**Product:** a two-armed robot that rides in the bucket of an aerial lift and connects leads to live 10 kV overhead lines.

**Who needs it and why**
- Utility crews who now do this by hand beside the conductors. The operator should stand on the ground.

**The job**
- Strip the conductor (13 mm strands, 22 mm over the insulation), hold the lead and clamp it on.
- The utility's parallel-groove clamp has one M8 bolt, tightened to 20 N m.
- Three connections per lift, one per phase, with nobody going up between them.
- Find the conductors and show the operator the work.

**Targets**
- Payload: 10 kg at each arm's tool face.
- Reach: at least 1.1 m from shoulder to last wrist joint, before the tool.
- Running time: 2 hours on its own supply.
- Bucket, robot and tools: no more than 300 kg.
- Apart from the arms, nothing more than 700 mm above the bucket's rim.

**Safety and environment**
- Outdoors in sun and light rain; drives and electronics to IP54.
- Arm surfaces that may brush a conductor are insulated. Tools at line potential are kept apart from the drives. The lift's boom is the main insulation to earth.
- Stops from the machine and by radio. Arms hold their position without power.

**Must fit**
- Two-man bucket: 610 x 1,190 mm at the floor, 1,070 mm high, rim 690 x 1,240 mm and 30 mm deep, rated 320 kg.
- Boom rotator between cheeks 432 mm apart, with 21 mm pin holes.
- The lift's controls on the bucket's end wall, which need a cover.
- Tool faces to ISO 9409-1-50-4-M6; arm feet with four M8 screws on a 170 mm circle.
- The robot lifts out as one unit.

**Business**
- 50 a year. A premium product: reliability comes before cost.
- The maker is a special-machine builder with general machining, fabrication, plastics and electrical shops, and outside suppliers for foundry, moulding, forging, gears, coating and electronics.

# The design

**What the line asks of an arm**

One arm must steady the lead while the other works, so a single stronger arm does not do the job. The hardest case is an arm stretched level with 10 kg at its tool face. I estimate 31 kg beyond the shoulder, centred 0.81 m out, which is 31 x 9.81 x 0.81 = 246 N m. The payload adds 10 x 9.81 x 1.33 = 130 N m, so the shoulder must hold about 376 N m. In the same way the elbow needs about 107 + 10 x 9.81 x 0.72 = 178 N m.

**On the rim, not on the floor**

Arms standing on the bucket's floor would need columns more than 1 m high to clear its wall, and would fill the room that the electronics need. Instead an aluminium deck lies on the rim. It overhangs the line side by 185 mm, and the arms stand there, 660 mm apart. Their shoulders are 362 mm above the rim.

Both arms stretched forward put at least 2 x 376 = 752 N m on the deck, so six stainless hooks clamp it under the rim. The bucket needs no holes for the robot, which leaves by four lifting eyes. Controllers and computers hang below the deck. The battery lies on top, where it can be changed.

**Six axes, and larger gears in two of them**

The links are 612 and 572 mm, with 116 mm more at the wrist: 1,300 mm stretched out to the last joint, and up to 1,332 to the tool face. All joints share one scheme: frameless motor, strain wave gear, hollow shaft, and an encoder on each side of the gear.

| Joint | Needed, N m | Gear rated / allowed peak, N m | Motor x ratio x 0.7 |
|---|---|---|---|
| Shoulder | 376 | 382 / 530 | 4.6 x 120 x 0.7 = 386 |
| Elbow | 178 | 178 / 250 | 2.7 x 100 x 0.7 = 189 |

The base turns about an upright axis. With the bucket 5° off level, gravity asks 376 x sin 5° = 33 N m there, and its gear is rated at 178. The shoulder's 376 N m also tilts that gear's own bearing, whose rated tilt must be checked before release. The wrists have 52 N m. Payload at the tool face takes 10 x 9.81 x 0.148 = 15 N m of that, and the rest is for the tool and its drive.

A housed gear 147 mm across gives only 178 N m, too little for the shoulder. A bare component set of 382 N m is 135 mm across and fits the same outline, but then we must supply its bearing and case. The shoulder's crossed roller bearing stands 27.7 kN x 84.2 / 2 = 1,166 N m of tilt. The base joint can put 433 on it.

Six radial M6 screws hold each end of the upper arm's tube. The shoulder's peak torque bends that joint, and the worst-placed screw carries 2 x 530,000 / 44.2 / 6 = 4.0 kN, or 199 MPa in shear. At the elbow's peak the forearm's M4 screws see 2 x 250,000 / 34.7 / 6 = 2.4 kN, or 273 MPa, which class 10.9 bears (0.6 x 1,040 = 624).

**Holding still without power**

A sprung pin drops between the teeth of a star on each motor shaft. The star is gripped by disc springs, so that a pin dropping at speed makes it slip and breaks nothing. In the shoulder it slips at 995 N x 2 x 0.1 x 18.75 mm = 3.7 N m, or about 450 N m at the output: above the load and below the peak. The elbow's slips at about 200. Both stay between load and peak only at a friction of 0.088 to 0.118, which must be measured, and the springs changed if it strays. With six teeth, the shoulder sinks less than 60 / 120 = 0.5° before it catches, about 12 mm at full reach.

**No wire to the tool**

A motor in the tool would need a cable across the insulation. I put the servo behind a glass-epoxy rod and turn the tool through an insulating shaft inside it. Between metal and metal lie 315 mm along the rod's outside, and 300 from the shaft's lower ferrule to the coupling. The servo gives 10 N m lasting and 25 peak, enough for the clamp's 20. The shaft is a 22 x 3 mm tube wound at 45°, which suits torsion. At its pin holes it sees 25,000 / 1,309 mm³ = 19 MPa, and four times that or more at their edges.

**Three tools and three clamps**

Connecting tool, stripper and gripper share a bayonet shank. A sprung sleeve locks it, and only the rack's top pushes that sleeve back, so a tool cannot come off in the air. One line clamp rides in the connecting tool and two wait on stands. The stripper's worm gear turns a blade round the conductor, and an 8° ramp feeds it along.

**Skins against the line**

Screwed covers alone have seams. Under them each housing wears a seamless 1.5 mm silicone boot; at 20 kV/mm that is 30 kV. Boots lap each other at the turning gaps, printed skirts lap the first and the last, and the covers' nylon screws never pass them. The 3 mm polyethylene covers take the knocks.

The tool drive's shroud is printed in one piece, but its square neck would gape by 6 mm at two corners of the round flange cover. A collar on that cover fills the neck, and silicone sealant closes the lap, the gap round the rod and the screw holes. To open the drive, the sealant must be cut.

**Making 50 a year**

Joint housings, elbows and pedestals are sand-cast in A356 and machined at their seats. There are 100 to 300 of each a year: too few for die-casting tools, and cutting T-shaped hollow bodies from solid wastes most of the block. Shafts, flanges and gear cases are turned.

Joint covers number 700 pairs a year in three sizes, which pays for moulds; they have 0.6° of draft. Collars, pods and shrouds are printed in nylon. The plinth is thermoformed ASA, and shelves and panels are bent sheet. The boom bracket is 7.94 mm aluminium, bent once for each cheek, with bars spreading its bolts inside the bucket. The lift's controls get a thermoformed cover on three bars.

Gears, motors, bearings, servos, slide, sensors, battery and bucket are bought.

**Power, cables and eyes**

At 900 W, 2 hours take 1,800 Wh. A 48 V, 40 Ah pack holds 1,920, which is enough only while it is new. Aged to 80% and drained to a tenth, a pack needs 1,800 / 0.8 / 0.9 = 2,500 Wh, so this one has 60 Ah and holds 2,880. It weighs 21 kg. At 300 Wh to the litre its cells take 9.6 of the case's 19 litres, and the case stands 6 mm below the hood's ribs. Supply and bus run from board to board through the hollow joints. The tool servo is fed by an outside hose, which can be replaced without opening a joint but limits four axes while it is plugged in.

A laser scanner on a slide of 510 mm travel finds the conductors. A camera below it and one on each of two posts show the work. Stop button and radio receiver act on one safety relay: the arms brake, and half a second later two contactors cut the drives' power.

**Assembly and service**

Each joint is built and wired on the bench. Shoulder and upper arm come first; base joint, elbow, forearm and wrist are joined on, with cap and boot closed over each joint once its plugs are in, and then the covers and the tool drive. The deck plate takes pedestals, beams and hanging frame, then battery, slide and plinth. Each arm is plugged in on a slack lead and set into its foot; hood, rear panel and posts follow. For service, a joint's board and brake lie behind its cap, under cover and boot, which must come off first. Where a bonded collar holds the boot's cuff, that costs a boot, and the arm must be parted there to fit a new one.

**Check against the brief**

- Payload: to be tested. On rating there is under 2% in hand at the shoulder and nothing at the elbow, and the masses are estimates. The arm must be weighed, and the motors' heat under boot and cover worked out for full sun; if either is too much, gears or motors must grow. At the rod's mouth 10 kg would ask 10 x 9.81 x 0.638 = 63 N m of a 52 N m wrist, so loads there must be smaller. The last joint and the drive, some 6.4 kg centred 0.18 m out, already take 6.4 x 9.81 x 0.18 = 11 N m. That leaves (52 - 11) / 9.81 / 0.638 = 6.5 kg for tool and load, but the stretched elbow bears only (178 - 107) / 9.81 / 1.21 = 6.0 kg. Together they must stay under that, and less the further they reach past the mouth.
- Reach: met. The hose leaves arm B the least, about 1.25 m against 1.1.
- Running time: to be tested. Aged to 80% and drained to a tenth, the pack still gives 2,880 x 0.8 x 0.9 / 900 = 2.3 hours.
- Mass: to be tested. The specification is 236 kg; I estimate nearer 269.
- Height: met, 615 mm of 700 above the rim at the post cameras.
- Three connections: three clamps are carried; changing tools and clamps between connections is to be tested.
- Stripping: missed. The slot is 22 mm wide, so the cable enters without play, and each cable size needs its own closing sleeve. The slot must grow to 24 mm. That cuts into the wheel's teeth beside it, so wheel, sleeve and blade must be worked out anew: how the worm carries the wheel past a wider gap, and where the blade stands when the cable lies 1 mm lower. Then they must be tried on cable.
- Holding the lead: to be tested. The gripper's throat is 29 mm high, for 22 mm of cable.
- Clamp torque: the servo's 25 N m peak covers the 20; the drilled shaft's strength must come from its maker.
- Finding and showing the work: to be tested on a line.
- IP54: to be tested on joints, tool drives, slide, battery and boxed units. The hood only sheds rain.
- Insulation: to be tested. The rod's 300 mm is less than the 700 mm asked of a hand-held rod. No hand holds this one, and the boom insulates the robot from earth, so it need only part tool from drives. Live-line tube is proved dry at 100 kV over 300 mm, ten times the line's voltage; in rain, rod, shaft and the sealed shroud of the tool drive are still to be tested, as are the boots' laps and the hose, whose sheath must be rated for the line.
- Stops and holding: to be tested.
- Bucket, rotator, tool face, foot pattern and lifting out: met. The rim is 690 x 1,240 mm, the cheeks 432 apart with 21 mm holes; faces have four M6 on 50, feet four M8 on 170. Some 269 - 42 = 227 kg stand on a bucket rated 320, and the four M10 eyes lift 170 each at 45°.
- Controls cover: 620 mm wide and 250 deep; the controls' size must be asked of the lift maker.
- Cost: not costed.

The model that follows doesn't have the wider stripper slot yet, and that holds up its release.

design.py (build123d, millimetres) builds the pieces and their assembly, and ends with product, the parts list, where each made piece names the folder of its shop programs. Its other words: bodies: what moves as one, the first standing still; joins: how the copies of a body hold; joints: a tree, each at 0 in the pose drawn; stops: copies that meet at the end of a range; couples: gears, screws, belts and cables; followers: pushed along until they touch; springs: their two ends; cables: drawn only; order: each copy with the way it comes from, and how far; show: about six seconds of the product at work; stands: false if it is held, hung or bolted down; mounted: what a wall, door or bench holds; yearly: how many are made in a year; spec: the ratings, loads, sizes and flows of such a product; drives: what moves each axis; tools: tool points with their payload. Part 1 of 6:

FILE: design.py
"""Dual-arm live-line robot for 10 kV overhead lines, in the bucket of an aerial lift."""

import math
from collections import defaultdict, namedtuple
from functools import cache
from types import SimpleNamespace as Sizes

from build123d import *


# ---------------------------------------------------------------- Arms
ARM_X, ARM_Y, ARM_Z = -462, 330, 1305  # middle of a foot's underside
BASE_HEIGHT, SHOULDER_OFFSET, UPPER_ARM, ELBOW_OFFSET = 127, 176, 612, 128
FOREARM, WRIST_OFFSET, FLANGE_OFFSET = 572, 116, 92
POSE = {"A": (-90, -18, -65, 206, -100, 0), "B": (-104, 54, 82, -30, 110, 90)}  # J1 to J6
TRAVEL = (360, 360, 160, 360, 360, 360)  # each way from an axis's own zero
# Each tool drive's hose is dressed for both line and rack. While it is plugged in, the controller keeps axes 1, 4, 5 and 6 within
#   arm A: -145 to -25, 200 to 340, -120 to -60, -120 to 100;  arm B: -270 to -100, -35 to 120, 60 to 120, 0 to 200
PAYLOAD_KG, RATIO = 10, 100

# Two sizes of side socket take output flanges and link tubes, with six radial screws and a clocking pin
WIDE = Sizes(outside=100, bore=88.5, m=6, screw=12, edge=8.5, tube=88.9, wall=6.35)
NARROW = Sizes(outside=80, bore=69.5, m=4, screw=10, edge=5, tube=69.85, wall=4.76)
RADIAL_SCREWS, SUNK_BELOW, SOCKET_PLAY, SLIP, GLUE_GAP, PILOT = 6, 0.4, 0.07, 0.04, 0.05, 0.7
PIN_D, PIN_L, PIN_SLOT, PIN_ROOM = 4, 10, 4.04, 13

# The rear end is the same in every joint; depths count from the back of the housing's bearing wall
BEARING_WALL, BEARING = 9, Sizes(bore=20, seat=20.01, ring=23.8, outside=32, width=7, race=29.5, ball=3.5)  # 6804
WAVE_WASHER = Sizes(bore=26.5, d=31.5, t=0.3, room=1, free=2.2)  # the bearing's outer ring floats against it
FLOAT, TIGHT = 0.025, 0.02  # play of the floating ring, and a dowel's interference
SHAFT_BORE, SHAFT_SHOULDER, SHAFT_END, SHAFT_FLATS, CABLE_TUBE, CABLE_BORE = 15, 8.6, 14.7, 18.4, 14, 11.5  # the bus plugs pass the tube's bore
TUBE_BEARING = Sizes(bore=15, seat=14.98, ring=17, outside=21, width=4, race=19.6, ball=1.6)  # 6702: in the rotor's hub, it centres the cable tube
SPACER, SPACER_FLANGE, STAR_T, BRAKE_PLATE_T, SPRING_BORE, SHIM_D = 4.3, 1.8, 2, 1.21, 20.4, 28
BRAKE_LAND = Sizes(bore=34, d=41, proud=0.2)  # the ring on which spacer and plate grip the star
NUT_M, NUT_D, NUT_PCD = 18, 36, 24
STAR_TIP, STAR_ROOT, STAR_TEETH, BRAKE_PIN_R, BRAKE_ANGLE, BRAKE_STROKE = 28.5, 22, 6, 27, 120, 3
ENCODER_FACE, STANDOFF, STANDOFF_R, LEAD_ANGLE, BRAKE_LEAD_ANGLE = 18.7, 20, 32.3, 240, 136
MOTOR_RING, OUTPUT_RING = Sizes(bore=30, d=44, t=6, read=18.37), Sizes(bore=13, d=29, t=3.5, read=11.24)  # read: radius of the two-track sensor
BOARD_D, BOARD_T, BOARD_HOLE, LEAD_R, LEAD_HOLE = 73, 1.6, 13, 32, 13.5
BOARD_NOTCHES = ((0, 9, 7.5), (LEAD_ANGLE, 9, 7.5), (BRAKE_LEAD_ANGLE, 4, 3))  # angle in the joint, width and depth
PLUGS = Sizes(tube=(20, 180), window=(20, 0), motor=(30, 270), brake=(30, 157), high=13, bend=5.7)  # radius and angle in the joint
BUS_CORES = ((1.9, "red"), (1.9, "black"), (1.6, "grey"))  # 48 V and return of 1.5 mm2 in ETFE, and the CAN pair
SOLENOID_FEET = ((32.5, 8.5), (32.5, -8.5))
BAND, SKIRT_WALL, CAP_FLANGE, CAP_HEIGHT, CAP_SPIGOT, CORD = 9, 5, 3, 9, 5, 1.5
CABLE_WAY, SEAT_FLANGE, FLARE = 12, 11, 6
COVER_WALL, COVER_GAP, COVER_SEAM, LID_DEPTH, EAR, MOULD_DRAFT = 3, 0.3, 0.1, 12, 2.5, math.radians(0.6)
BOOT, BOOT_PLAY, BOOT_CUFF = 1.5, 0.5, 22  # seamless silicone under each cover, good for 30 kV: no screw passes it or reaches metal
SEAM_BOSS = Sizes(d=9, threaded=6.6, inset=5.2, recess=6.2, grip=3)  # nylon screws draw a cover's halves together
SADDLE_T, SADDLE_BITE, EAR_W, EAR_PEG, EAR_PEG_Z = 1.4, 0.2, 14, 4, 12  # ribs that squeeze the boot, and the pegs that hold a lid

# Shoulder and elbow each have a cup component set, one size over the housed unit that their covers would take, and a crossed roller bearing in a gear case.
# The set runs in grease between sealed bearings, and its circular spline lies in liquid gasket
FRONT_BEARING = Sizes(bore=40, seat=40.01, ring=45.5, outside=52, width=7, race=49, ball=3)  # 6808: it takes the wave generator's thrust
SHIELD = Sizes(t=4, lip=1.5, boss=58, clear=1)  # it carries that bearing, and keeps the grease from the motor
WAVE_HUB = Sizes(bore=26, d=44, pilot=5, pcd=33, m=3, recess=54)
RING_NUT = Sizes(t=6.5, nose=2, run_out=1.5, hole=2.5)  # one clamps each ring of a crossed roller bearing, with thread lock
ABUTMENT, CASE_LIP, SPLINE_RIM, SPLINE_PILOT, HUB_BORE, CUP_RING_T = 5, 3, 2.5, 6, 17, 4
CASE_PLAY = 0.1  # the shoulder's gear case is set true to the housing's bore with a dial gauge before its screws are tightened


def joint_sizes(**given):
    """A joint's own frame: z along its axis toward the output, x along its side socket, 0 where the two cross."""
    j = Sizes(**{"ratio": RATIO, "shell": given["size"], "cup": None, **given})  # shell: the size of its cap, brake springs and covers
    gear, motor, cup = j.gear, j.motor, j.cup
    j.coil = (motor.length - motor.stack) / 2
    if cup:
        j.spline = j.seat + cup.width
        j.boss = j.spline + cup.length
        j.cup_room = j.rollers.outside + 4
        j.mouth, j.gear_end, j.grip = j.cup_room + 5, j.seat - SHIELD.clear - SHIELD.t, cup.width + gear.grip
        j.wave = j.seat - SHIELD.clear - SHIELD.lip
        j.input = j.wave + WAVE_HUB.pilot
        j.stack = j.wave - FRONT_BEARING.width - 3.5 - motor.stack
        waist = cup.d + 2 * SPLINE_RIM
        j.flare = [(j.barrel, j.neck - FLARE), (waist, j.neck), *([(waist, j.rim - FLARE), (gear.d, j.rim)] if waist < gear.d else [])]
    else:
        j.out, j.front, j.neck = j.seat + gear.proud, j.seat, j.seat - SEAT_FLANGE
        j.mouth, j.gear_end, j.grip = gear.body, j.seat - gear.depth - 1, gear.flange
        j.input = j.out + 1 - gear.length
        j.stack = j.gear_end - 1 - j.coil - motor.stack
        j.flare = [(j.barrel, j.neck - FLARE), (gear.d, j.neck)]
    j.wall = j.stack - j.coil - 4
    j.rear = j.wall - BEARING_WALL
    j.band = j.barrel - 1
    j.skirt = j.band - 2 * SKIRT_WALL
    j.lead_r = max((motor.d + motor.gap) / 4, STAR_TIP + 3.5)
    j.spring_height = round(SHAFT_SHOULDER + BEARING_WALL - BEARING.width - SPACER - STAR_T - BRAKE_PLATE_T - j.shim - (j.springs - 1) * j.spring.t, 2)
    j.lap = Sizes(d=gear.d + 2 * (BOOT + BOOT_PLAY), low=j.socket.outside / 2 + BOOT + 2 * BOOT_PLAY, high=j.boot + BOOT_PLAY)  # the next link's skirt
    return j


# The nested disc springs work on the flat top of their curve, where 0.15 either way changes their force by under a tenth; the shim is chosen to suit
HEAVY_SPRING, LIGHT_SPRING = Sizes(kind="DIN 2093 C", d=40, t=1, free=2.3, newtons=995), Sizes(kind="for ball bearings", d=36.6, t=0.5, free=1.3, newtons=108)

# Catalogue sizes and torques of high-torque hollow strain wave gears and frameless motors. The controller holds shoulder and elbow under their gears' peak
J32 = joint_sizes(
    size=32, seat=57, barrel=128, back=84, socket=WIDE, floor=74, reach=91.5, saddle=72, web=8, dish=58, next=SHOULDER_OFFSET,
    rated=178, peak=433, speed=120, spring=HEAVY_SPRING, springs=1, shim=1.7, boot=75, lead=2.5,
    cover=Sizes(d=162, front=81.5, lip=140, branch=146, reach=93.5, blend=5, screw=33, rib=49),
    gear=Sizes(d=147, flange=11, pcd=132, m=5, screw=20, body=115, depth=32.5, proud=25, length=65.5, bore=36, shaft=44,
               face=97, face_pcd=72, face_n=12, face_m=5, face_screw=14, nose=54, nose_pcd=45, nose_m=4, grams=(3060, 900, 400)),
    motor=Sizes(d=100, stack=15, length=27, gap=75, bore=62, rim=2.5, slots=24, torque=2.4, grams=(255, 250, 177)))
J40 = joint_sizes(**vars(J32) | dict(
    size=40, name="Shoulder", hub="Output flange 40", seat=14.5, neck=-2, rim=J32.neck, front=68, ratio=120, rated=382, peak=530,
    gear=Sizes(d=J32.gear.d, flange=12, grip=12, pcd=120, m=6, screw=40, body=109),
    cup=Sizes(size=40, peak=802, d=135, width=17, teeth=101.6, length=28.6, boss=64, boss_t=8.5, bore=32, pcd=50, m=10, screw=30, grams=(850, 340, 510)),
    rollers=Sizes(bore=70, outside=100, width=13, pitch=84.2, roller=4.9, static=27.7, z=67.5, nut=-1, grams=(200, 150)),
    motor=Sizes(d=100, stack=30, length=42, gap=75, bore=62, rim=2.5, slots=24, torque=4.6, grams=(590, 250, 317))))
J25 = joint_sizes(
    size=25, name="Elbow", hub="Elbow hub", seat=47, neck=39, front=53, out=125, barrel=104, back=62, socket=WIDE, floor=53, reach=70, saddle=45, web=8,
    rated=178, peak=250, speed=180, spring=LIGHT_SPRING, springs=5, shim=0.3, boot=71.5, lead=2.5,
    cover=Sizes(d=129, front=63.5, lip=None, branch=115, reach=70.5, blend=5, screw=30, rib=30),
    gear=Sizes(d=115, flange=9, grip=3, pcd=100, m=5, screw=25, body=90, shaft=20, face=48, face_pcd=36, face_n=10, face_m=6, face_screw=20),
    cup=Sizes(size=32, peak=433, d=110, width=14, teeth=81.3, length=23.8, boss=52, boss_t=7, bore=26, pcd=40, m=8, screw=25, grams=(445, 178, 267)),
    rollers=Sizes(bore=50, outside=80, width=13, pitch=64.3, roller=4.9, static=20.9, z=103, nut=1, grams=(157, 113)),
    motor=Sizes(d=85, stack=26, length=37, gap=63, bore=51, rim=2.2, slots=18, torque=2.7, grams=(370, 168, 212)))
J20 = joint_sizes(
    size=20, seat=42, barrel=86, back=54, socket=NARROW, floor=44, reach=55.5, saddle=44, web=4.5, dish=55, next=WRIST_OFFSET,
    rated=52, peak=107, speed=180, spring=LIGHT_SPRING, springs=2, shim=1.8, boot=57.5, lead=1.6,
    cover=Sizes(d=109, front=59.5, lip=None, branch=95, reach=56, blend=4, screw=18, rib=18),
    gear=Sizes(d=95, flange=8, pcd=84, m=3, screw=14, body=74, depth=25.5, proud=19, length=51.5, bore=21, shaft=26,
               face=62, face_pcd=46, face_n=8, face_m=4, face_screw=10, nose=34, nose_pcd=27.5, nose_m=3, grams=(938, 276, 120)),
    motor=Sizes(d=70, stack=10, length=20, gap=51, bore=40, rim=2, slots=18, torque=0.75, grams=(89, 103, 72)))
JOINTS = (J32, J40, J25, J20, J20, J20)
ELBOW = Sizes(front=ELBOW_OFFSET - J25.out, mouth=54, cable=-20, socket=NARROW, floor=55, reach=J25.reach, cone=(47, 54), cover=J25.cover)

FOOT_D, FOOT_PCD, FOOT_T, FOOT_SPIGOT, FOOT_BORE = 190, 170, 12, 88, 70  # four M8 on 170
SOCKET_STUDS, SOCKET_PLATE_T = 40, 1.9  # the arm's own socket hangs under its first output flange
FOOT_FLOOR = BASE_HEIGHT - SHOULDER_OFFSET + J32.floor
FOOT_TOP, FOOT_COVER_TURN = FOOT_FLOOR + J32.reach - J32.floor, 60
ISO_FACE, ISO_PCD, ISO_RECESS, ISO_PIN, ISO_STEP = 63, 50, 31.5, 6, 6  # ISO 9409-1-50-4-M6
TOOL_FLANGE_D, FLANGE_COVER_D, FLANGE_COVER_LAP = 68, 98, 40

# A link is a tube between two sockets, under a sleeve between two collars: (housing, collar length) at each end.
# The tool drive's hose passes an eye on one collar and a tie near the elbow
UPPER = Sizes(length=UPPER_ARM, socket=WIDE, sleeve=106, ends=((J40, 75), (J25, 40)), eye=0, tie=440)
FORE = Sizes(length=FOREARM, socket=NARROW, sleeve=86, ends=((ELBOW, 45), (J20, 34)), eye=1, tie=150)
COLLAR_LAP, COLLAR_SPIGOT, SLEEVE_PLAY = 8, 42, 0.8  # a sleeve grows into its play in the sun
HOSE_D, HOSE_SAG, TIE_W = 14, 45, 7.6
HOSE_LOOPS = {  # places and headings of the slack, at the shoulder and at the wrist
    "A": ([((-715, 180, 1355), (0, -1, 5)), ((-595, 155, 1480), (1, 0, 1))], [((-1310, 270, 1935), (-3, -1, 0)), ((-1520, 180, 2030), (0, -1, 3))]),
    "B": ([((-465, -525, 1195), (-3, -1, -1)), ((-580, -550, 1245), (0, 0, 1)), ((-500, -550, 1315), (1, 0, 0)), ((-390, -540, 1385), (1, 0, 2))],
          [((325, -570, 1335), (0, 0, -1)), ((265, -560, 1280), (-1, 0, 0)), ((205, -560, 1385), (0, 0, 1))])}

# ---------------------------------------------------------------- Tool drive, from the tool flange outward
DRIVE_D, DRIVE_BORE, DRIVE_FLOOR, DRIVE_TOP, DRIVE_LID = 88, 74, 8, 100, 8
SERVO_D, SERVO_L, SERVO_PCD, DRIVE_HEX = 62, 70, 52, 10
BLOCK_TOP, BLOCK_NECK, BLOCK_WAIST, BLOCK_W, BLOCK_L, BLOCK_SHIFT, NECK_CORNER = 145, 100, (35, 70), 108, 134, 13, 30
BLOCK_SEAM, BLOCK_PANEL, BLOCK_COLLAR = Sizes(z=131, w=1.2, depth=0.6), Sizes(z=100, w=72, h=52, proud=2), Sizes(d=42, h=6)
ROD_D, ROD_WALL, ROD_BOND, ROD_END, ROD_NECK, ROD_FREE = 32, 4, 35, 445, 42, 315
SHAFT_D, SHAFT_WALL, FERRULE_D, FERRULE_HEX, FERRULE_BOND, FERRULE_PIN = 22, 3, 20, 20, 20, 4
FERRULE_LOW, FERRULE_HIGH = DRIVE_TOP + 4, ROD_END + 58  # where their hexagon ends lie
MOUTH, MOUTH_D, MOUTH_DEPTH, SOCKET_D, SOCKET_RIM = ROD_END + 90, 36, 30, 54, 66
BUSH_D, BUSH_L, SEAL_L = 26, 15, 4
BAYONET_PIN, BAYONET_Z, BAYONET_PUSH, BAYONET_ENTRY = 6, 15, 6, (13.6, 9.2)  # pushed home and turned 40 degrees
WAVE_SPRING = Sizes(bore=36.5, d=44, free=19, fitted=10, rate=6)  # it lifts the pins into their notches
# A sprung sleeve, keyed to the coupling, takes the tool's flats and so locks the bayonet. Only the rack's top pushes it back
LOCK = Sizes(d=62, rear=-21, front=14, pocket=5, travel=13, pin=-15)
LOCK_SPRING = Sizes(bore=48.5, d=55, free=28, fitted=18, rate=2)
PLUG_M, PLUG_D, PLUG_GRIP, PLUG_L, PLUG_NOSE, INLET_M, INLET_L = 16, 17.5, 21, 45, 9, 20, 13  # the power connectors of tool drive and arm
INLET_FLANGE = Sizes(d=26, seal=1.2, gap=1, top=2.5)  # a socket's flange squeezes its flat seal by a sixth
INLET_SEAT = Sizes(d=27, depth=2.5, boss=36, proud=4)  # a spot face on the drive body, a faced boss on the pedestal
SNOUT, PLUG_SLEEVE = Sizes(d=28, bore=22, length=22), Sizes(wall=2, tail=20)  # silicone shrinks on to the shroud's snout, the plug and the hose

# ---------------------------------------------------------------- Tools, from the socket's mouth outward; the conductor lies along y
SHANK_COLLAR, SHANK_NECK, SHANK_FLANGE, SHANK_TOP, SHANK_STEP, SHANK_FLATS = 56, 30, 60, 100, 10, 50
SPINDLE_D, SPINDLE_COLLAR, SPINDLE_HEX, SPINDLE_PIN, SCREW_TOP = 12, (20, 4), (-44.5, -25), 3, SHANK_TOP + 72
SPINDLE_BUSH, THRUST_WASHER, ANVIL_BUSH = Sizes(d=14, length=12, flange=20, t=1), Sizes(d=24, t=1.5), Sizes(d=16, length=20)
PLUNGER = Sizes(m=8, length=18, ball=4.5, travel=1.5, bite=0.8, groove=4)  # its ball stands so deep in a groove or dimple
INSERT = Sizes(d=9.6, length=12.7)  # a brass thread for a plunger in printed nylon
BAR_L, BAR_W, BAR_H, ANVIL_Z, PLATE_T = 64, 38.1, 25.4, SHANK_TOP + 111, 6.35
BAR_TOP = SHANK_TOP + BAR_H
BAR_SCREWS, PLATE_SCREWS = (44, 20), 20
JAW_L, JAW_H, JAW_VEE, JAW_LIFT = 28, 50, 6, 10
JAW_TRAVEL = ANVIL_Z - BAR_TOP - JAW_H
HOLDER_L, HOLDER_H, HOLDER_NOTCH, HOLDER_SCREWS = 72, 76, 14, 32
# The parallel-groove clamp that the connecting tool leaves on the line, drawn open, and the socket that turns its bolt
LINE_CLAMP = Sizes(w=42, length=36, base=18, cap=16, gap=14.5, strands=13, pitch=25, groove=5, m=8, flats=13, head=12)
BOLT_SOCKET = Sizes(d=22, length=32, square=9.5, depth=12)  # 3/8 inch drive, ISO 1174
MODULE, WHEEL_TEETH, WORM_D, WORM_L, BACKLASH = 2, 40, 24, 60, 0.4
WHEEL_AT = (WORM_D / 2 + MODULE * WHEEL_TEETH / 2, SHANK_TOP + 64)
WHEEL_FACE, WHEEL_HUB, WHEEL_JOURNAL, WHEEL_SLOT, WHEEL_LAND = 14, 66, 56, 22, 13
WHEEL_END = BAR_W / 2 + PLATE_T + 2
# The wheel's first half turn shuts an eccentric sleeve over its slot, which presses the conductor on to the blade; one sleeve a cable size
CLOSER = Sizes(d=36, drum=42, length=27, bore=26, throw=2.4, stops=(23, 4), detents=(12.5, 24))
BLADE_T, BLADE_BEND, BLADE_W, BLADE_FOOT, BLADE_LEG, BLADE_BEVEL = 1.52, 2.3, 20, 16, 15, 30
BLADE_EDGE, BLADE_SCREWS, BLADE_HOLE = (-2.5, -6.6), (10.2, (6, 15.2)), 5.5  # set for bare strands of 13; wide holes let it move 0.75 each way
BLADE_LEAD = 8  # its foot lies on a ramp, and screws the tool along the conductor by 8 a turn; the arm follows
GUARD_EARS, CHIP_BOX, WHEEL_GUARD = 46, (72, 76, 195), (76, 110, 95)

# ---------------------------------------------------------------- Bucket: the lift maker's, of the 24 x 48 x 42 inch class
BUCKET_W, BUCKET_L, BUCKET_H, BUCKET_WALL, BUCKET_TAPER, BUCKET_CORNER, BUCKET_EDGE = 610, 1190, 1070, 4.8, 0.7, 55, 30
BUCKET_BLEND, BOOM_PAD, DRAIN_D, DRAIN_Y = 12, 10, 10, 480  # the laminate is thicker behind the bracket
RIM_W, RIM_L, RIM_H, RIM_EDGE = 690, 1240, 30, 6
STEP_W, STEP_Z, STEP_H, STEP_OUT, STEP_DRAFT, STEP_PAD = 300, 302, 80, 80, 4, (400, 190, 290, 10)
FLOOR_RIBS, FLOOR_RIB = (-300, 0, 300), (70, 10)
COWL_X, COWL_Z, COWL_STEP, COWL_DEPTH, COWL_WALL, COWL_DRAFT = (-285, 335), (25, 1036), 695, (225, 250), 3, 3
COWL_BARS, COWL_BAR, COWL_BOLTS, COWL_LIP = (400, 570, 680), 25.4, 400, Sizes(z=980, proud=6)
BRACKET_W, BRACKET_OUT, BRACKET_Z, BRACKET_T, BRACKET_CUT = 440, 165, (35, 1030), 7.94, (85, 330)
BRACKET_BOLTS, BACKING = (300, 380, 2, 3), (400, 50.8, 9.525)
BOOM_PINS = ((21, ((120, 880), (50, 477))), (13, ((50, 270),)))  # holes for the boom's rotator: diameter, and places on the bracket's cheeks

# ---------------------------------------------------------------- Deck
BEAM, BEAM_WALL, DECK_T = 38.1, 6.35, 15.88
DECK_X, DECK_L = (-530, RIM_W / 2), RIM_L - 10
DECK_UNDER = BUCKET_H + BEAM
DECK_Z = DECK_UNDER + DECK_T
LONG_BEAMS = (DECK_X[0] + BEAM / 2, -(RIM_W - BEAM) / 2, (RIM_W - BEAM) / 2)
LONG_BEAM_SCREWS, END_BEAM_SCREWS = (-530, -440, -220, 220, 440, 530), (-500, -330, -110, 150, 320)
POCKET_DEPTH, POCKET_R = 12, 12  # pockets are (x0, x1, y0, y1), each mirrored across y = 0
POCKETS = ((-485, -355, 15, 120), (-455, -355, 445, 575), (-295, -150, 445, 575), (-130, 70, 445, 575), (90, 295, 445, 575),
           (-295, -150, 325, 395), (-130, 70, 325, 395), (90, 235, 325, 425), (-275, -150, 15, 190), (-130, 20, 15, 190), (40, 235, 15, 265))
DECK_WAYS, DECK_WAY, UPSTAND = ((-175, 228), (-175, -228), (-80, -262), (-420, 170), (-60, 228)), 32, 20
LIFTING_EYES = ((80, 510), (-473, 510))  # M10 threads for DIN 580 eyes, which come out before work
CLAMP_W, CLAMP_T, CLAMP_HOOK, CLAMP_SCREWS, CLAMP_Y, CLAMP_X = 64, 3.04, 18, 36, 485, 80
PEDESTAL_H = ARM_Z - DECK_Z
PEDESTAL_D, PEDESTAL_BORE, PEDESTAL_BASE, PEDESTAL_PCD, PEDESTAL_T = 100, 84, 136, 116, 15
SHELL_FRONT, SHELL_SEAM, SHELL_REAR, SHELL_W, SHELL_TOP, SHELL_DRAFT = -566, -355, 40, 868, 1330, 1.1
SHELL_WALL, SHELL_CORNER, SHELL_EDGE, HOOD_T, PANEL_T, PANEL_FLANGE = 3, 45, 14, 3, 1.9, 22
RAIL, RAIL_X, RAIL_FEET, PLINTH_SCREWS, HOOD_SCREWS = 19.05, (-470, SHELL_REAR), (-410, -200, 0), (-450, -375), (-335, -160, 20)
PANEL_LIP = Sizes(length=836, reach=20, gap=2, foam=3, screws=(-280, 0, 280))  # the rear panel runs on under the hood, with a foam seal
HOOD_RIBS, RIB = (-350, -215, -20), Sizes(length=820, w=62, trough=28, h=24)  # the first is a gutter under the seam
STAY_AT, STAY_W, STAY_SCREW_Z = (37, 75), 16, 1300  # a stay on each arm's foot takes the screw high on the plinth's flank
OUTLET_A, OUTLET_B = (200, 1270), (-400, 1235)  # the hoses leave the front at (y, z) and the flank at (x, z)
GLAND_THREAD, GLAND_L, GLAND_H, WAY_HOLE = 20, 12, 27, 40
SLOT_L, SLOT_H, SLIDE_Z = 680, 62, 1190
SLIDE_L, SLIDE_SECTION, SLIDE_BACK, SLIDE_TRAVEL, SLIDE_BRACKETS = 670, (38, 66), -514, 510, 170
CARRIAGE, SCANNER_X, SCANNER_POD, SCANNER_D = (4, 150, 50), -640, (122, 110), 96
POD_FOOT, POD_GROOVE = 10, Sizes(depth=5, y=(-7, 57), low=-12)  # the scanner's lead leaves behind the pod's foot, and rises inside the plinth
# It runs on in a cable chain, which lies on its side on a tray above the slide; y is that of an end block from the carriage's middle
CHAIN = Sizes(x=-534, y=30, r=28, w=10, h=15, wall=1.5, block=(24, 18), screws=16, spare=6)
TRAY_T, TRAY_SCREWS, CHAIN_ARM_T = 2.28, (-250, -70, 110, 285), 1.9
SCANNER_WINDOW = Sizes(y=(-25, 39), angle=230)  # the beams sweep across the conductors, about y
CAMERA_D, CAMERA_H, CAMERA_DOME, CAMERA_SCREWS, POD_D, POD_X, POD_Z = 76, 22, 62, 50, 140, -618, 1005
STRUTS, STRUT_T, STRUT_W, STRUT_FOOT, RACK_Z, RACK_T = (-325, -115, 115, 325), 30, 44, -655, 760, 20
RACK_L, RACK_X, RACK_SLOTS, TOOL_X = 940, (-785, -690, -625), (-220, 0, 220, 410), -735
RACK_POCKET = Sizes(side=SHANK_FLATS + 0.6, r=6, depth=12, lead=1.5, plungers=14)
STAND = Sizes(x=-660, ys=(-450, -390), t=25.4, foot=56, screws=36, floor=58, cheek=25)  # for two spare line clamps, above the reach of the tool's prongs
POST_X, POST_Y, POST_D, POST_BORE, POST_H, POST_PCD = 280, 300, 44.45, 22.225, 315, 33
POST_ARM, POST_ARM_T, NECK_H, NECK_D = 75, 22, 140, 34.925
PADDLE, PADDLE_W, PADDLE_T, ANTENNA_D = (-75, 115), 104, 30, 100
POST_CAMERA, AERIAL, SCANNER = (CAMERA_D, 26, CAMERA_DOME, 28), (ANTENNA_D, 22, ANTENNA_D - 8, 22), (SCANNER_D, 104, SCANNER_D - 10, 26)  # body d, height, dome d, rise
WEATHER_D, WEATHER_H = 72, 375

# ---------------------------------------------------------------- Electrics under the hood and in the bucket
FRAME_X, FRAME_Y, FRAME_BAR, FRAME_H, SHELVES, SHELF_T, SHELF_LIP, CASE_T = 190, 295, 19.05, 490, (650, 860), 2.28, 28, 0.91
BATTERY, BATTERY_X, STRAP_W, STRAP_T, STRAP_FOOT = (280, 400, 165), -125, 50, 1.9, 34
PAD, PAD_GAP = (380, 48, 6), 4  # foam under the battery's strap, squeezed by a third
Unit = namedtuple("Unit", "size grams sold_as spots")
UNITS = {
    "Arm controller": Unit((300, 200, 90), 3200, "robot arm controller, 48 V 25 A bus, safe torque off", [(0, y, SHELVES[0]) for y in (150, -150)]),
    "Computer": Unit((150, 190, 60), 1900, "industrial computer 24 V 60 W, on a liquid cold plate", [(-90, y, SHELVES[1]) for y in (150, -150)]),
    "Network switch": Unit((110, 60, 40), 350, "Ethernet switch with 5G radio, 24 V 12 W", [(95, 220, SHELVES[1])]),
    "Converter": Unit((130, 70, 40), 550, "DC converter 48 V to 24 V, 15 A, fused", [(95, 115, SHELVES[1])]),
    "Safety relay": Unit((100, 45, 90), 250, "two-channel safety relay 24 V, with instant and 0.5 s delayed contacts", [(95, 20, SHELVES[1])]),
    "Stop receiver": Unit((110, 70, 45), 350, "safety radio receiver for a remote emergency stop, two channels, PL d, 24 V 3 W", [(95, -80, SHELVES[1])]),
    "Contactor": Unit((80, 55, 65), 400, "DC contactor 48 V 100 A, 24 V coil with suppressor", [(x, -360, DECK_Z) for x in (-95, -200)]),
    "Fuse holder": Unit((90, 40, 35), 120, "fuse holder with 63 A 58 V fuse", [(-8, -360, DECK_Z)]),
    "Fuse box": Unit((90, 60, 40), 180, "sealed fuse box 58 V, two buses, with fuses of 25, 25 and 5 A, and of 10 and 20 A", [(-262, -290, DECK_Z)]),
    "Cooler": Unit((200, 90, 130), 1800, "liquid cooling module 24 V 40 W, with pump, radiator and fan", [(-80, 300, DECK_Z)]),
}
PANEL_PARTS = Sizes(stop=(-300, 1265), switch=(-245, 1265), aerial=(385, 1265), stop_aerial=(225, 1265), isolator=(-370, 1265))  # (y, z)
CHARGING_SOCKET, CONTACT_BLOCK, ISOLATOR = (-245, 1200), Sizes(d=38, length=45), Sizes(d=48, length=60)
VENTS = Sizes(d=8, pitch=14, columns=7, rows=6, y=300, z=80)  # behind the cooler, which draws its air through the scanner's slot


# ================================================================ Features
PITCH = {2.5: 0.45, 3: 0.5, 4: 0.7, 5: 0.8, 6: 1, 8: 1.25, 10: 1.5, 12: 1.75, 16: 1, 18: 1, 20: 1.5, 50: 1, 70: 1, 82: 1, 102: 1}  # fine from M16
CLEAR = {2.5: 2.9, 3: 3.4, 4: 4.5, 5: 5.5, 6: 6.6, 8: 9, 10: 11}
HEAD = {2.5: 4.5, 3: 5.5, 4: 7, 5: 8.5, 6: 10, 8: 13, 10: 16}
WASHER = {4: 0.8, 5: 1, 6: 1.6, 8: 1.6, 10: 2}
SUNK_HEAD = 2.24  # ISO 10642, times the thread
NYLON_M, NYLON_HEAD, NYLON_L, NYLON_NUT = 3, 5.6, 10, Sizes(flats=5.5, t=2.4, play=0.3, under=2.5)
UP, DOWN = (Align.CENTER, Align.CENTER, Align.MIN), (Align.CENTER, Align.CENTER, Align.MAX)
FLIP, TO_X, TO_Y, UPRIGHT = Rot(180, 0, 0), Rot(0, 90, 0), Rot(-90, 0, 0), Rot(90, 0, 0)

# A pattern of like holes; each spot lies at a mouth, with its z pointing out of the piece
Holes = namedtuple("Holes", "spots d depth kind recess", defaults=("plain", None))


def tapped(spots, m, depth):
    return Holes(spots, m, depth, "tapped")


def clearance(spots, m, depth):
    return Holes(spots, CLEAR[m], depth)


def countersunk(spots, m, depth, below=0):
    return Holes(spots, CLEAR[m], depth, "countersunk", SUNK_HEAD * m + 2 * below)


def counterbored(spots, m, depth, grip):
    return Holes(spots, CLEAR[m], depth, "counterbored", (HEAD[m] + 0.7, depth - grip))


def dowelled(spots, d, depth):
    return Holes(spots, d - TIGHT, depth, "reamed")


def drill(*patterns):
    """Cuts hole patterns into the part that is being built. A tap drill runs two pitches past its thread."""
    for holes in patterns:
        with Locations(*[spot * Pos(0, 0, 0.5) for spot in holes.spots]):
            Cylinder(holes.d / 2, holes.depth + 0.5, align=DOWN, mode=Mode.SUBTRACT)
            if holes.kind == "tapped":
                Cylinder((holes.d - PITCH[holes.d]) / 2, holes.depth + 0.5 + 2 * PITCH[holes.d], align=DOWN, mode=Mode.SUBTRACT)
            elif holes.kind == "pointed":
                with Locations((0, 0, -holes.depth - 0.5)):
                    Cone(0, holes.d / 2, 0.3 * holes.d, align=DOWN, mode=Mode.SUBTRACT)
            elif holes.kind == "countersunk":
                Cone(1, holes.recess / 2 + 0.5, holes.recess / 2 - 0.5, align=DOWN, mode=Mode.SUBTRACT)
            elif holes.kind == "counterbored":
                Cylinder(holes.recess[0] / 2, holes.recess[1] + 0.5, align=DOWN, mode=Mode.SUBTRACT)


def on_circle(pcd, count, z, start=0, down=False):
    return [Rot(0, 0, start + k * 360 / count) * Pos(pcd / 2, 0, z) * (FLIP if down else Pos()) for k in range(count)]


def round_rim(d, count, z, start=0):
    return [Rot(0, 0, start + k * 360 / count) * Pos(d / 2, 0, z) * TO_X for k in range(count)]


def on_grid(dx, dy, nx, ny, at=Pos()):
    return [at * Pos((i - (nx - 1) / 2) * dx, (k - (ny - 1) / 2) * dy, 0) for i in range(nx) for k in range(ny)]


def lifted(spots, by):
    return [spot * Pos(0, 0, by) for spot in spots]


def profile(*corners):
    """The (r, z) outline of a turned section, from corners (diameter, z) or (diameter, z, chamfer)."""
    points, out = [Vector(c[0] / 2, c[1]) for c in corners], []
    for k, corner in enumerate(corners):
        if len(corner) == 2:
            out.append(points[k])
        else:
            out += [points[k] + (points[n % len(points)] - points[k]).normalized() * corner[2] for n in (k - 1, k + 1)]
    return [(round(p.X, 4), round(p.Y, 4)) for p in out]


def outline(corners, plane=Plane.XY):
    """A sketch from corners (x, y) or (x, y, radius)."""
    with BuildSketch(plane) as shape:
        turn = sum(a[0] * b[1] - b[0] * a[1] for a, b in zip(corners, [*corners[1:], corners[0]]))
        Polygon(*[c[:2] for c in (corners if turn > 0 else corners[::-1])], align=None)
        for x, y, radius in (c for c in corners if len(c) == 3):
            fillet(shape.vertices().sort_by_distance((x, y, 0))[0], radius)
    return shape.sketch


def turn(section):
    """Revolves an (r, z) section about z; its seam lies at -x, away from side sockets."""
    revolve(outline(section, Plane((0, 0, 0), (-1, 0, 0), (0, 1, 0))), Axis.Z)


def disc(d, z0, z1, at=Pos(), mode=Mode.ADD):
    with Locations(at * Pos(0, 0, min(z0, z1))):
        Cylinder(d / 2, abs(z1 - z0), align=UP, mode=mode)


def slab(x, y, z, mode=Mode.ADD):
    with Locations((min(x), min(y), min(z))):
        Box(*(max(span) - min(span) for span in (x, y, z)), align=(Align.MIN,) * 3, mode=mode)


def ring_profile(bore, d, height):
    return profile((bore, 0), (d, 0), (d, height), (bore, height))


def make_ring(bore, d, height, *holes):
    with BuildPart() as ring:
        turn(ring_profile(bore, d, height))
        drill(*holes)
    return ring.part


# A sheet with parallel bends: the middle of its thickness follows the path in xy, and it is width high in z
Sheet = namedtuple("Sheet", "path t radius width holes")


def make_bent(sheet):
    with BuildPart() as bent:
        with BuildSketch():
            with BuildLine():
                FilletPolyline(*sheet.path, radius=sheet.radius + sheet.t / 2)
            trace(line_width=sheet.t)
        extrude(amount=sheet.width, dir=(0, 0, 1))
        drill(*sheet.holes)
    return bent.part


# A length of stock section along x, about its own middle: size is (length, y, z)
Bar = namedtuple("Bar", "size holes wall", defaults=(0,))


def make_bar(bar):
    length, w, h = bar.size
    with BuildPart() as piece:
        Box(length, w, h)
        if bar.wall:
            Box(length, w - 2 * bar.wall, h - 2 * bar.wall, mode=Mode.SUBTRACT)
        drill(*bar.holes)
    return piece.part


# A flat outline in xy, t thick from z = 0
Plate = namedtuple("Plate", "corners t holes")


def make_plate(plate):
    with BuildPart() as piece:
        extrude(outline(plate.corners), plate.t, dir=(0, 0, 1))
        drill(*plate.holes)
    return piece.part


def facing(x, y, z, way):
    """A spot whose z points the way named: "+x", "-y" and so on."""
    return Pos(x, y, z) * {"+x": TO_X, "-x": Rot(0, -90, 0), "+y": TO_Y, "-y": UPRIGHT, "+z": Pos(), "-z": FLIP}[way]


# ================================================================ Joints
SIDE = Rot(0, 90, 0) * Rot(0, 0, 180)  # z along a housing's side socket, x along the joint's axis


def radial_spots(d, z):
    return round_rim(d, RADIAL_SCREWS, z, 180 / RADIAL_SCREWS)


def socket_holes(end):
    spots = [SIDE * s for s in radial_spots(end.socket.outside, end.floor + end.socket.edge)]
    return countersunk(spots, end.socket.m, (end.socket.outside - end.socket.bore) / 2 + 1, SUNK_BELOW)


def pin_hole(socket, z, at=Pos()):
    return dowelled([at * spot for spot in round_rim(socket.outside, 1, z + socket.edge, 180)], PIN_D, (socket.outside - socket.bore) / 2 + 1)


def pin_slot(socket, end, way):
    """The two centres, along z, of the slot that takes the pin; way leads from the spigot's end into the piece."""
    return end + way * (socket.edge + 0.5), end - way * PIN_D


def cut_pin_slot(socket, end, way):
    with BuildSketch(Plane.YZ.offset(-socket.outside / 2)) as slot:
        a, b = pin_slot(socket, end, way)
        SlotCenterPoint((0, (a + b) / 2), (0, a), PIN_SLOT)
    extrude(slot.sketch, PIN_ROOM, mode=Mode.SUBTRACT)


def cap_holes(j):
    return tapped(on_circle(j.band - SKIRT_WALL, 3, -j.back, down=True), 2.5, 6)


def seat_holes(j):
    return tapped(on_circle(j.gear.pcd, 12, j.seat, 15), j.gear.m, j.gear.screw - j.grip + 1.5)


def standoff_spots(z):
    return on_circle(2 * STANDOFF_R, 3, z, 60, down=True)


def solenoid_spots(z):
    return [Rot(0, 0, BRAKE_ANGLE) * Pos(x, y, z) * FLIP for x, y in SOLENOID_FEET]


def bus_holes(j):
    """A bearing wall that lies behind the side socket has a hole for the bus."""
    return [Holes([Pos(j.skirt / 2 - 8, 0, j.rear) * FLIP], LEAD_HOLE, BEARING_WALL + 3, "pointed")] if j.rear < -j.socket.bore / 2 else []


def wall_holes(j):
    """The motor's plug passes the lead hole; silicone then fixes its leads there, clear of the star."""
    lead = Holes([Rot(0, 0, LEAD_ANGLE) * Pos(min(j.lead_r, j.skirt / 2 - 8), 0, j.rear) * FLIP], LEAD_HOLE, BEARING_WALL + 0.5, "pointed")
    return tapped(standoff_spots(j.rear) + solenoid_spots(j.rear), 3, BEARING_WALL + 1), lead, *bus_holes(j)


def housing_outside(j):
    return [(j.band, -j.back, 0.5), (j.band, BAND - j.back), (j.barrel, BAND - j.back), *j.flare, (j.gear.d, j.front, 0.5)]


def washer_seat(j):
    return j.wall - BEARING.width - WAVE_WASHER.room


def housing_inside(j):
    coil_room, spline = j.motor.d - 2 * j.motor.rim + 1, [(j.cup.d, j.front, 0.5), (j.cup.d, j.seat)] if j.cup else []
    return [*spline, (j.mouth, j.seat, 0.5), (j.mouth, j.gear_end), (j.motor.d + GLUE_GAP, j.gear_end, 0.5), (j.motor.d + GLUE_GAP, j.stack),
            (coil_room, j.stack), (coil_room, j.wall), (BEARING.outside + FLOAT, j.wall, 0.4), (BEARING.outside + FLOAT, washer_seat(j)),
            (BEARING.outside - 4, washer_seat(j)), (BEARING.outside - 4, j.rear), (j.skirt, j.rear), (j.skirt, -j.back, 0.5)]


def cable_ways(j):
    """Slots down the side socket, as (z0, z1, floor): a groove past the stator, and a window behind the bearing wall or into the hole through it."""
    window = (j.wall + 2, j.wall + 1, j.motor.d / 2 - 5) if bus_holes(j) else (j.rear - 6, j.rear - 10, j.skirt / 2 - 3)
    return (0, window[1], j.motor.d / 2 + 3.5), window


def branch_pocket(j):
    """The cored room between the barrel and the floor of the side socket."""
    with BuildPart() as room:
        disc(j.socket.bore - 6, 0, j.reach + 1, SIDE)
        disc(j.barrel, -j.back, j.front, Rot(0, 0, 180), Mode.SUBTRACT)
        if j.cup:
            add(make_turned(profile((0, j.neck - FLARE), *housing_outside(j)[3:], (0, j.front))), mode=Mode.SUBTRACT)
    return room.part


def bore_socket(end):
    disc(end.socket.bore, end.floor, end.reach, SIDE, Mode.SUBTRACT)
    with Locations(SIDE * Pos(0, 0, end.reach - 0.5)):
        Cone(end.socket.bore / 2, end.socket.bore / 2 + 0.5, 0.5, align=UP, mode=Mode.SUBTRACT)


def make_housing(j):
    with BuildPart() as housing:
        turn(profile((0, -j.back), *housing_outside(j), (0, j.front)))
        disc(j.socket.outside, 0, j.reach, SIDE)
        add(branch_pocket(j), mode=Mode.SUBTRACT)
        bore_socket(j)
        mouth = housing_inside(j)[0][0]
        inside = profile((0, j.front + 1), (mouth + 2, j.front + 1), (mouth + 2, j.front), *housing_inside(j), (j.skirt + 4, -j.back), (j.skirt + 4, -j.back - 1), (0, -j.back - 1))
        revolve(outline(inside, Plane.YZ), Axis.Z, mode=Mode.SUBTRACT)
        for z0, z1, floor in cable_ways(j):
            with BuildSketch(Plane.YZ.offset(floor)):
                with Locations((0, (z0 + z1) / 2)):
                    SlotCenterToCenter(z0 - z1, CABLE_WAY, rotation=90)
            extrude(amount=j.floor - floor + 1, mode=Mode.SUBTRACT)
        drill(seat_holes(j), cap_holes(j), *wall_holes(j), socket_holes(j), pin_hole(j.socket, j.floor, SIDE))
    return housing.part


def face_spots(j, z, down=False):
    return on_circle(j.gear.face_pcd, j.gear.face_n, z, 180 / j.gear.face_n, down)


def output_side(j, z, way=1):
    """Corners of a face that seats on a reducer's output: pilot, relief for the input shaft's nose, and the cable tube's seat."""
    return [(TUBE_BEARING.seat + GLUE_GAP, z + way * 1.5), (j.gear.shaft + 3, z + way * 1.5), (j.gear.shaft + 3, z),
            (j.gear.face + SLIP, z), (j.gear.face + SLIP, z - way * PILOT)]


def elbow_profile():
    j, web = J25, ELBOW.front - J25.web
    return profile(*housing_outside(j)[:3], (j.barrel, ELBOW.mouth), (j.skirt, ELBOW.mouth, 0.5), (j.skirt, ELBOW.front + PILOT), *output_side(j, ELBOW.front, -1)[::-1],
                   (TUBE_BEARING.seat + GLUE_GAP, web), (j.skirt, web), (j.skirt, -j.back, 0.5))


def elbow_branch(reach=ELBOW.reach):
    with BuildPart() as branch:
        turn(profile((0, 0), (WIDE.outside, 0), (WIDE.outside, ELBOW.cone[0]), (NARROW.outside, ELBOW.cone[1]), (NARROW.outside, reach), (0, reach)))
    return SIDE * branch.part

def elbow_passage():
    """It opens into the barrel behind the web; ahead of that the wall stays shut round the gear case."""
    with BuildPart() as passage:
        add(SIDE * make_turned(profile((0, 0), (WIDE.bore - 6, 0), (WIDE.bore - 6, ELBOW.cone[0] - 2), (NARROW.bore - 6, ELBOW.cone[1] - 2), (NARROW.bore - 6, ELBOW.reach), (0, ELBOW.reach))))
        disc(J25.barrel - 1, ELBOW.front - J25.web - 3, ELBOW.mouth, Rot(0, 0, 180), Mode.SUBTRACT)
    return passage.part


ELBOW_HOLES = clearance(face_spots(J25, ELBOW.front - J25.web, down=True), J25.gear.face_m, J25.web)


def make_elbow():
    with BuildPart() as elbow:
        add(elbow_branch())
        disc(J25.skirt + 2, -J25.back, ELBOW.mouth, Rot(0, 0, 180), Mode.SUBTRACT)
        turn(elbow_profile())
        add(elbow_passage(), mode=Mode.SUBTRACT)
        bore_socket(ELBOW)
        drill(ELBOW_HOLES, cap_holes(J25), socket_holes(ELBOW), pin_hole(NARROW, ELBOW.floor, SIDE))
    return elbow.part


def cup_spots(j, z):
    return on_circle(j.cup.pcd, 8, z, down=True)


def cup_threads(j):
    c = j.cup
    return tapped(cup_spots(j, j.boss), c.m, c.screw - c.boss_t - CUP_RING_T + 2 * PITCH[c.m])


def cup_side(j):
    """Corners of a hub's pilot, which centres the flexspline and its washer ring."""
    tip = j.boss - j.cup.boss_t - CUP_RING_T / 2
    return [(HUB_BORE, tip, 0.5), (j.cup.bore - TIGHT, tip, 0.5), (j.cup.bore - TIGHT, j.boss)]


def inner_nut_seat(j):
    """On the crossed roller bearing's inner ring, with z away from it: ahead of it in the elbow, behind it in the shoulder."""
    b = j.rollers
    return Pos(0, 0, b.z + b.width) if b.nut > 0 else Pos(0, 0, b.z) * FLIP


def hub_relief(j):
    return j.rollers.bore - 1.4, *sorted(inner_nut_seat(j).position.Z + j.rollers.nut * z for z in (-0.5, RING_NUT.run_out))


def hub_thread(j):
    end = j.out - 2 if j.rollers.nut > 0 else j.boss
    length = abs(end - inner_nut_seat(j).position.Z)
    return tapped(lifted([inner_nut_seat(j)], length), j.rollers.bore, length - RING_NUT.run_out)


def elbow_hub_profile():
    j, b, end = J25, J25.rollers, hub_thread(J25).spots[0].position.Z
    return profile(*cup_side(j), (b.bore + 2 * ABUTMENT, j.boss, 0.5), (b.bore + 2 * ABUTMENT, b.z, 0.3), (b.bore, b.z), (b.bore, end, 0.6),
                   (j.gear.face, end), (j.gear.face, j.out, 0.3), (HUB_BORE, j.out, 0.5))


ELBOW_HUB_HOLES = (cup_threads(J25), tapped(face_spots(J25, J25.out), J25.gear.face_m, J25.gear.face_screw - J25.web + 1.5))


def make_elbow_hub():
    return make_turned(elbow_hub_profile(), ELBOW_HUB_HOLES, [hub_relief(J25)])


def case_thread(j):
    b = j.rollers
    return tapped([Pos(0, 0, b.z - RING_NUT.t - 1) * FLIP], b.outside + 2, RING_NUT.t + 1 - RING_NUT.run_out)


def gear_case_profile(j, threaded=True):
    """It lies in the housing's bore where that runs on past the circular spline; else it is centred on the spline itself."""
    b, d, top, thread = j.rollers, j.cup.d, j.spline + j.gear.flange, case_thread(j)
    lip, start, core = b.z + b.width, thread.spots[0].position.Z, thread.d - PITCH[thread.d]
    flange = [(d - CASE_PLAY, j.spline, 0.5), (d - CASE_PLAY, top, 0.5)] if j.front > top else [(d, j.spline), (d, j.spline - SPLINE_PILOT, 0.5), (j.gear.d, j.spline - SPLINE_PILOT, 0.5), (j.gear.d, top, 0.5)]
    nut = [(core, start + thread.depth), (thread.d, start + thread.depth), (thread.d, start)] if threaded else [(core, start, 0.5)]
    return profile((j.cup_room, j.spline, 0.5), *flange, (j.gear.body, top), (j.gear.body, lip + CASE_LIP, 1), (b.outside - 2 * ABUTMENT, lip + CASE_LIP), (b.outside - 2 * ABUTMENT, lip),
                   (b.outside, lip), (b.outside, b.z + 0.5), (core, b.z), *nut, (j.cup_room, start))


def gear_case_holes(j):
    g, spots = j.gear, lifted(seat_holes(j).spots, j.cup.width + j.gear.flange)
    return counterbored(spots, g.m, g.flange, g.grip) if g.grip < g.flange else clearance(spots, g.m, g.flange)


def make_gear_case(j):
    return make_turned(gear_case_profile(j), [gear_case_holes(j)])


def inner_nut_profile(j, threaded=True):
    """Both nuts stand on their bearing rings."""
    m = j.rollers.bore
    bore = [(m, RING_NUT.t), (m, 0)] if threaded else [(m - PITCH[m], RING_NUT.t), (m - PITCH[m], 0, 0.5)]
    return profile((m + 2 * ABUTMENT, 0, 0.3), (m + 2 * ABUTMENT, RING_NUT.t), *bore)


def outer_nut_profile(j):
    d, m = j.rollers.outside, case_thread(j).d
    return profile((d - 2 * ABUTMENT, 0, 0.3), (d, 0, 0.3), (d, RING_NUT.nose), (m, RING_NUT.nose, 0.6), (m, RING_NUT.t), (d - 2 * ABUTMENT, RING_NUT.t))


def spanner_holes(j, outer):
    return Holes(on_circle(j.rollers.outside - ABUTMENT if outer else j.rollers.bore + ABUTMENT, 4, RING_NUT.t, 45), RING_NUT.hole, RING_NUT.t)


def make_ring_nut(j, outer):
    return make_turned(outer_nut_profile(j) if outer else inner_nut_profile(j), [spanner_holes(j, outer)])


def cup_ring_profile(j):
    return profile((j.cup.bore + 0.1, 0), (j.cup.boss, 0), (j.cup.boss, CUP_RING_T, 0.5), (j.cup.bore + 0.1, CUP_RING_T, 0.5))


def cup_ring_holes(j):
    return clearance(cup_spots(j, 0), j.cup.m, CUP_RING_T)


def make_cup_ring(j):
    return make_turned(cup_ring_profile(j), [cup_ring_holes(j)])


def shield_profile(j):
    b, front, rear = FRONT_BEARING, j.gear_end + SHIELD.t, j.wave - FRONT_BEARING.width
    return profile((b.outside + FLOAT, rear, 0.4), (SHIELD.boss, rear, 0.5), (SHIELD.boss, j.gear_end), (j.mouth - FLOAT, j.gear_end, 0.5), (j.mouth - FLOAT, front),
                   (b.race, front), (b.race, j.wave), (b.outside + FLOAT, j.wave))


def make_motor_shield(j):
    return make_turned(shield_profile(j))


def flange_top(j):
    return j.next - j.floor


def output_flange_profile(j):
    """The shoulder's is the hub of its gear too."""
    spigot, top, tube = j.socket.bore - SOCKET_PLAY, flange_top(j), TUBE_BEARING.seat + GLUE_GAP
    if j.cup:
        b, ring = j.rollers, j.rollers.z + j.rollers.width
        near = [(tube, j.out), (HUB_BORE, j.out), *cup_side(j), (b.bore, j.boss, 0.6), (b.bore, ring), (b.bore + 2 * ABUTMENT, ring), (b.bore + 2 * ABUTMENT, j.out + 2), (spigot, j.out + 2)]
    else:
        collar = [(j.gear.face + 5, j.out - PILOT), (j.gear.face + 5, j.out + 2), (spigot, j.out + 2)] if j.gear.face > spigot else [(spigot, j.out - PILOT)]
        near = [*output_side(j, j.out), *collar]
    return profile(*near, (spigot, top, 0.6), (j.dish, top, 0.5), (j.dish, j.out + j.web), (tube, j.out + j.web))


def output_flange_holes(j):
    top = flange_top(j)
    if j.cup:
        axial = cup_threads(j)
    elif j.dish < j.gear.face_pcd:
        axial = counterbored(face_spots(j, top), j.gear.face_m, top - j.out, j.web)
    else:
        axial = clearance(face_spots(j, j.out + j.web), j.gear.face_m, j.web)
    studs = [tapped(on_circle(SOCKET_STUDS, 2, j.out + j.web), 3, j.web)] if j is J32 else []
    return tapped(radial_spots(j.socket.bore - SOCKET_PLAY, top - j.socket.edge), j.socket.m, j.socket.screw - 3.5), axial, *studs


def make_turned(section, holes=(), grooves=()):
    """A turned piece; grooves are (diameter, z0, z1)."""
    with BuildPart() as piece:
        turn(section)
        for d, z0, z1 in grooves:
            revolve(outline(profile((d, z0), (d + 80, z0), (d + 80, z1), (d, z1)), Plane.XZ), Axis.Z, mode=Mode.SUBTRACT)
        drill(*holes)
    return piece.part


def make_output_flange(j):
    with BuildPart() as flange:
        add(make_turned(output_flange_profile(j), output_flange_holes(j), [hub_relief(j)] if j.cup else []))
        cut_pin_slot(j.socket, flange_top(j), -1)
    return flange.part


def iso_spots(z):
    return on_circle(ISO_PCD, 4, z, 45)


TOOL_FLANGE = profile(*output_side(J20, J20.out), (TOOL_FLANGE_D, J20.out - PILOT), (TOOL_FLANGE_D, FLANGE_OFFSET - ISO_STEP, 0.5), (ISO_FACE, FLANGE_OFFSET - ISO_STEP),
                      (ISO_FACE, FLANGE_OFFSET, 0.5), (ISO_RECESS, FLANGE_OFFSET, 0.5), (ISO_RECESS, J20.out + J20.web), (TUBE_BEARING.seat + GLUE_GAP, J20.out + J20.web))
TOOL_FLANGE_HOLES = (counterbored(face_spots(J20, FLANGE_OFFSET), J20.gear.face_m, FLANGE_OFFSET - J20.out, J20.web),
                     tapped(iso_spots(FLANGE_OFFSET), 6, 10), dowelled(on_circle(ISO_PCD, 1, FLANGE_OFFSET), ISO_PIN, 8))


def make_tool_flange():
    return make_turned(TOOL_FLANGE, TOOL_FLANGE_HOLES)


def brake_stack(j):
    """Rear faces of the spacer, the star, the plate and the shim."""
    spacer = j.wall - BEARING.width - SPACER
    return spacer, spacer - STAR_T, spacer - STAR_T - BRAKE_PLATE_T, j.rear - SHAFT_SHOULDER


def rotor_shaft_profile(j):
    hub, front, back, end = j.motor.bore - GLUE_GAP, j.stack + j.motor.stack + 2, j.stack - 2, j.rear - SHAFT_END
    seat, floor = TUBE_BEARING.outside - 0.01, j.input - TUBE_BEARING.width
    if j.cup:
        b, pilot = FRONT_BEARING, WAVE_HUB.bore - TIGHT
        nose = [(hub + 3, front + 1), (WAVE_HUB.d, front + 1), (WAVE_HUB.d, j.wave - b.width), (b.seat, j.wave - b.width), (b.seat, j.wave, 0.4), (pilot, j.wave), (pilot, j.input, 0.5)]
    else:
        nose = [(hub + 3, j.input + 3.5), (j.gear.nose + SLIP, j.input + 3.5, 0.4), (j.gear.nose + SLIP, j.input)]
    return profile((SHAFT_BORE, end, 0.3), (NUT_M, end, 0.6), (NUT_M, j.rear - SHAFT_SHOULDER), (BEARING.seat, j.rear - SHAFT_SHOULDER, 0.3),
                   (BEARING.seat, j.wall), (BEARING.ring - 1, j.wall), (BEARING.ring - 1, back), (hub, back, 0.5),
                   (hub, front), (hub + 3, front), *nose,
                   (seat, j.input, 0.3), (seat, floor), (TUBE_BEARING.outside - 2, floor), (TUBE_BEARING.outside - 2, floor - 1.5), (SHAFT_BORE, floor - 1.5))


def thread_relief(j):
    return NUT_M - 1.4, j.rear - SHAFT_SHOULDER - 1.6, j.rear - SHAFT_SHOULDER


HUB_GRIP, HUB_SCREW = 6, 10


def rotor_shaft_holes(j):
    if j.cup:  # threads for the wave generator, and holes that lighten the long hub
        d, pcd = (j.motor.bore - BEARING.bore) / 2 - 6.5, (j.motor.bore + BEARING.bore) / 2 + 2
        return [tapped(on_circle(WAVE_HUB.pcd, 6, j.wave), WAVE_HUB.m, HUB_SCREW - HUB_GRIP + 1), Holes(on_circle(pcd, 6, j.stack - 2, 30, down=True), d, j.motor.stack - 2, "pointed")]
    return [counterbored(on_circle(j.gear.nose_pcd, 6, j.wall, down=True), j.gear.nose_m, j.input - j.wall, HUB_GRIP)]


FLATS_L = SHAFT_END + BEARING_WALL - BEARING.width + 0.5


def make_rotor_shaft(j):
    with BuildPart() as shaft:
        add(make_turned(rotor_shaft_profile(j), rotor_shaft_holes(j), [thread_relief(j)]))
        with BuildSketch(Plane.XY.offset(j.rear - SHAFT_END)):
            Circle(BEARING.bore)
            Rectangle(BEARING.ring, SHAFT_FLATS, mode=Mode.SUBTRACT)
        extrude(amount=FLATS_L, mode=Mode.SUBTRACT)
    return shaft.part


def cable_tube_profile(j):
    end, seat, head = j.rear - ENCODER_FACE, OUTPUT_RING.bore - SLIP, j.out + j.web
    journal, step = TUBE_BEARING.seat, j.input - TUBE_BEARING.width
    return profile((CABLE_BORE, end, 0.3), (seat, end, 0.2), (seat, end + OUTPUT_RING.t), (CABLE_TUBE, end + OUTPUT_RING.t), (CABLE_TUBE, step - 1), (journal, step), (journal, head),
                   (TUBE_BEARING.ring, head), (TUBE_BEARING.ring, head + 1), (CABLE_BORE, head + 1, 0.5))


def make_cable_tube(j):
    return make_turned(cable_tube_profile(j))
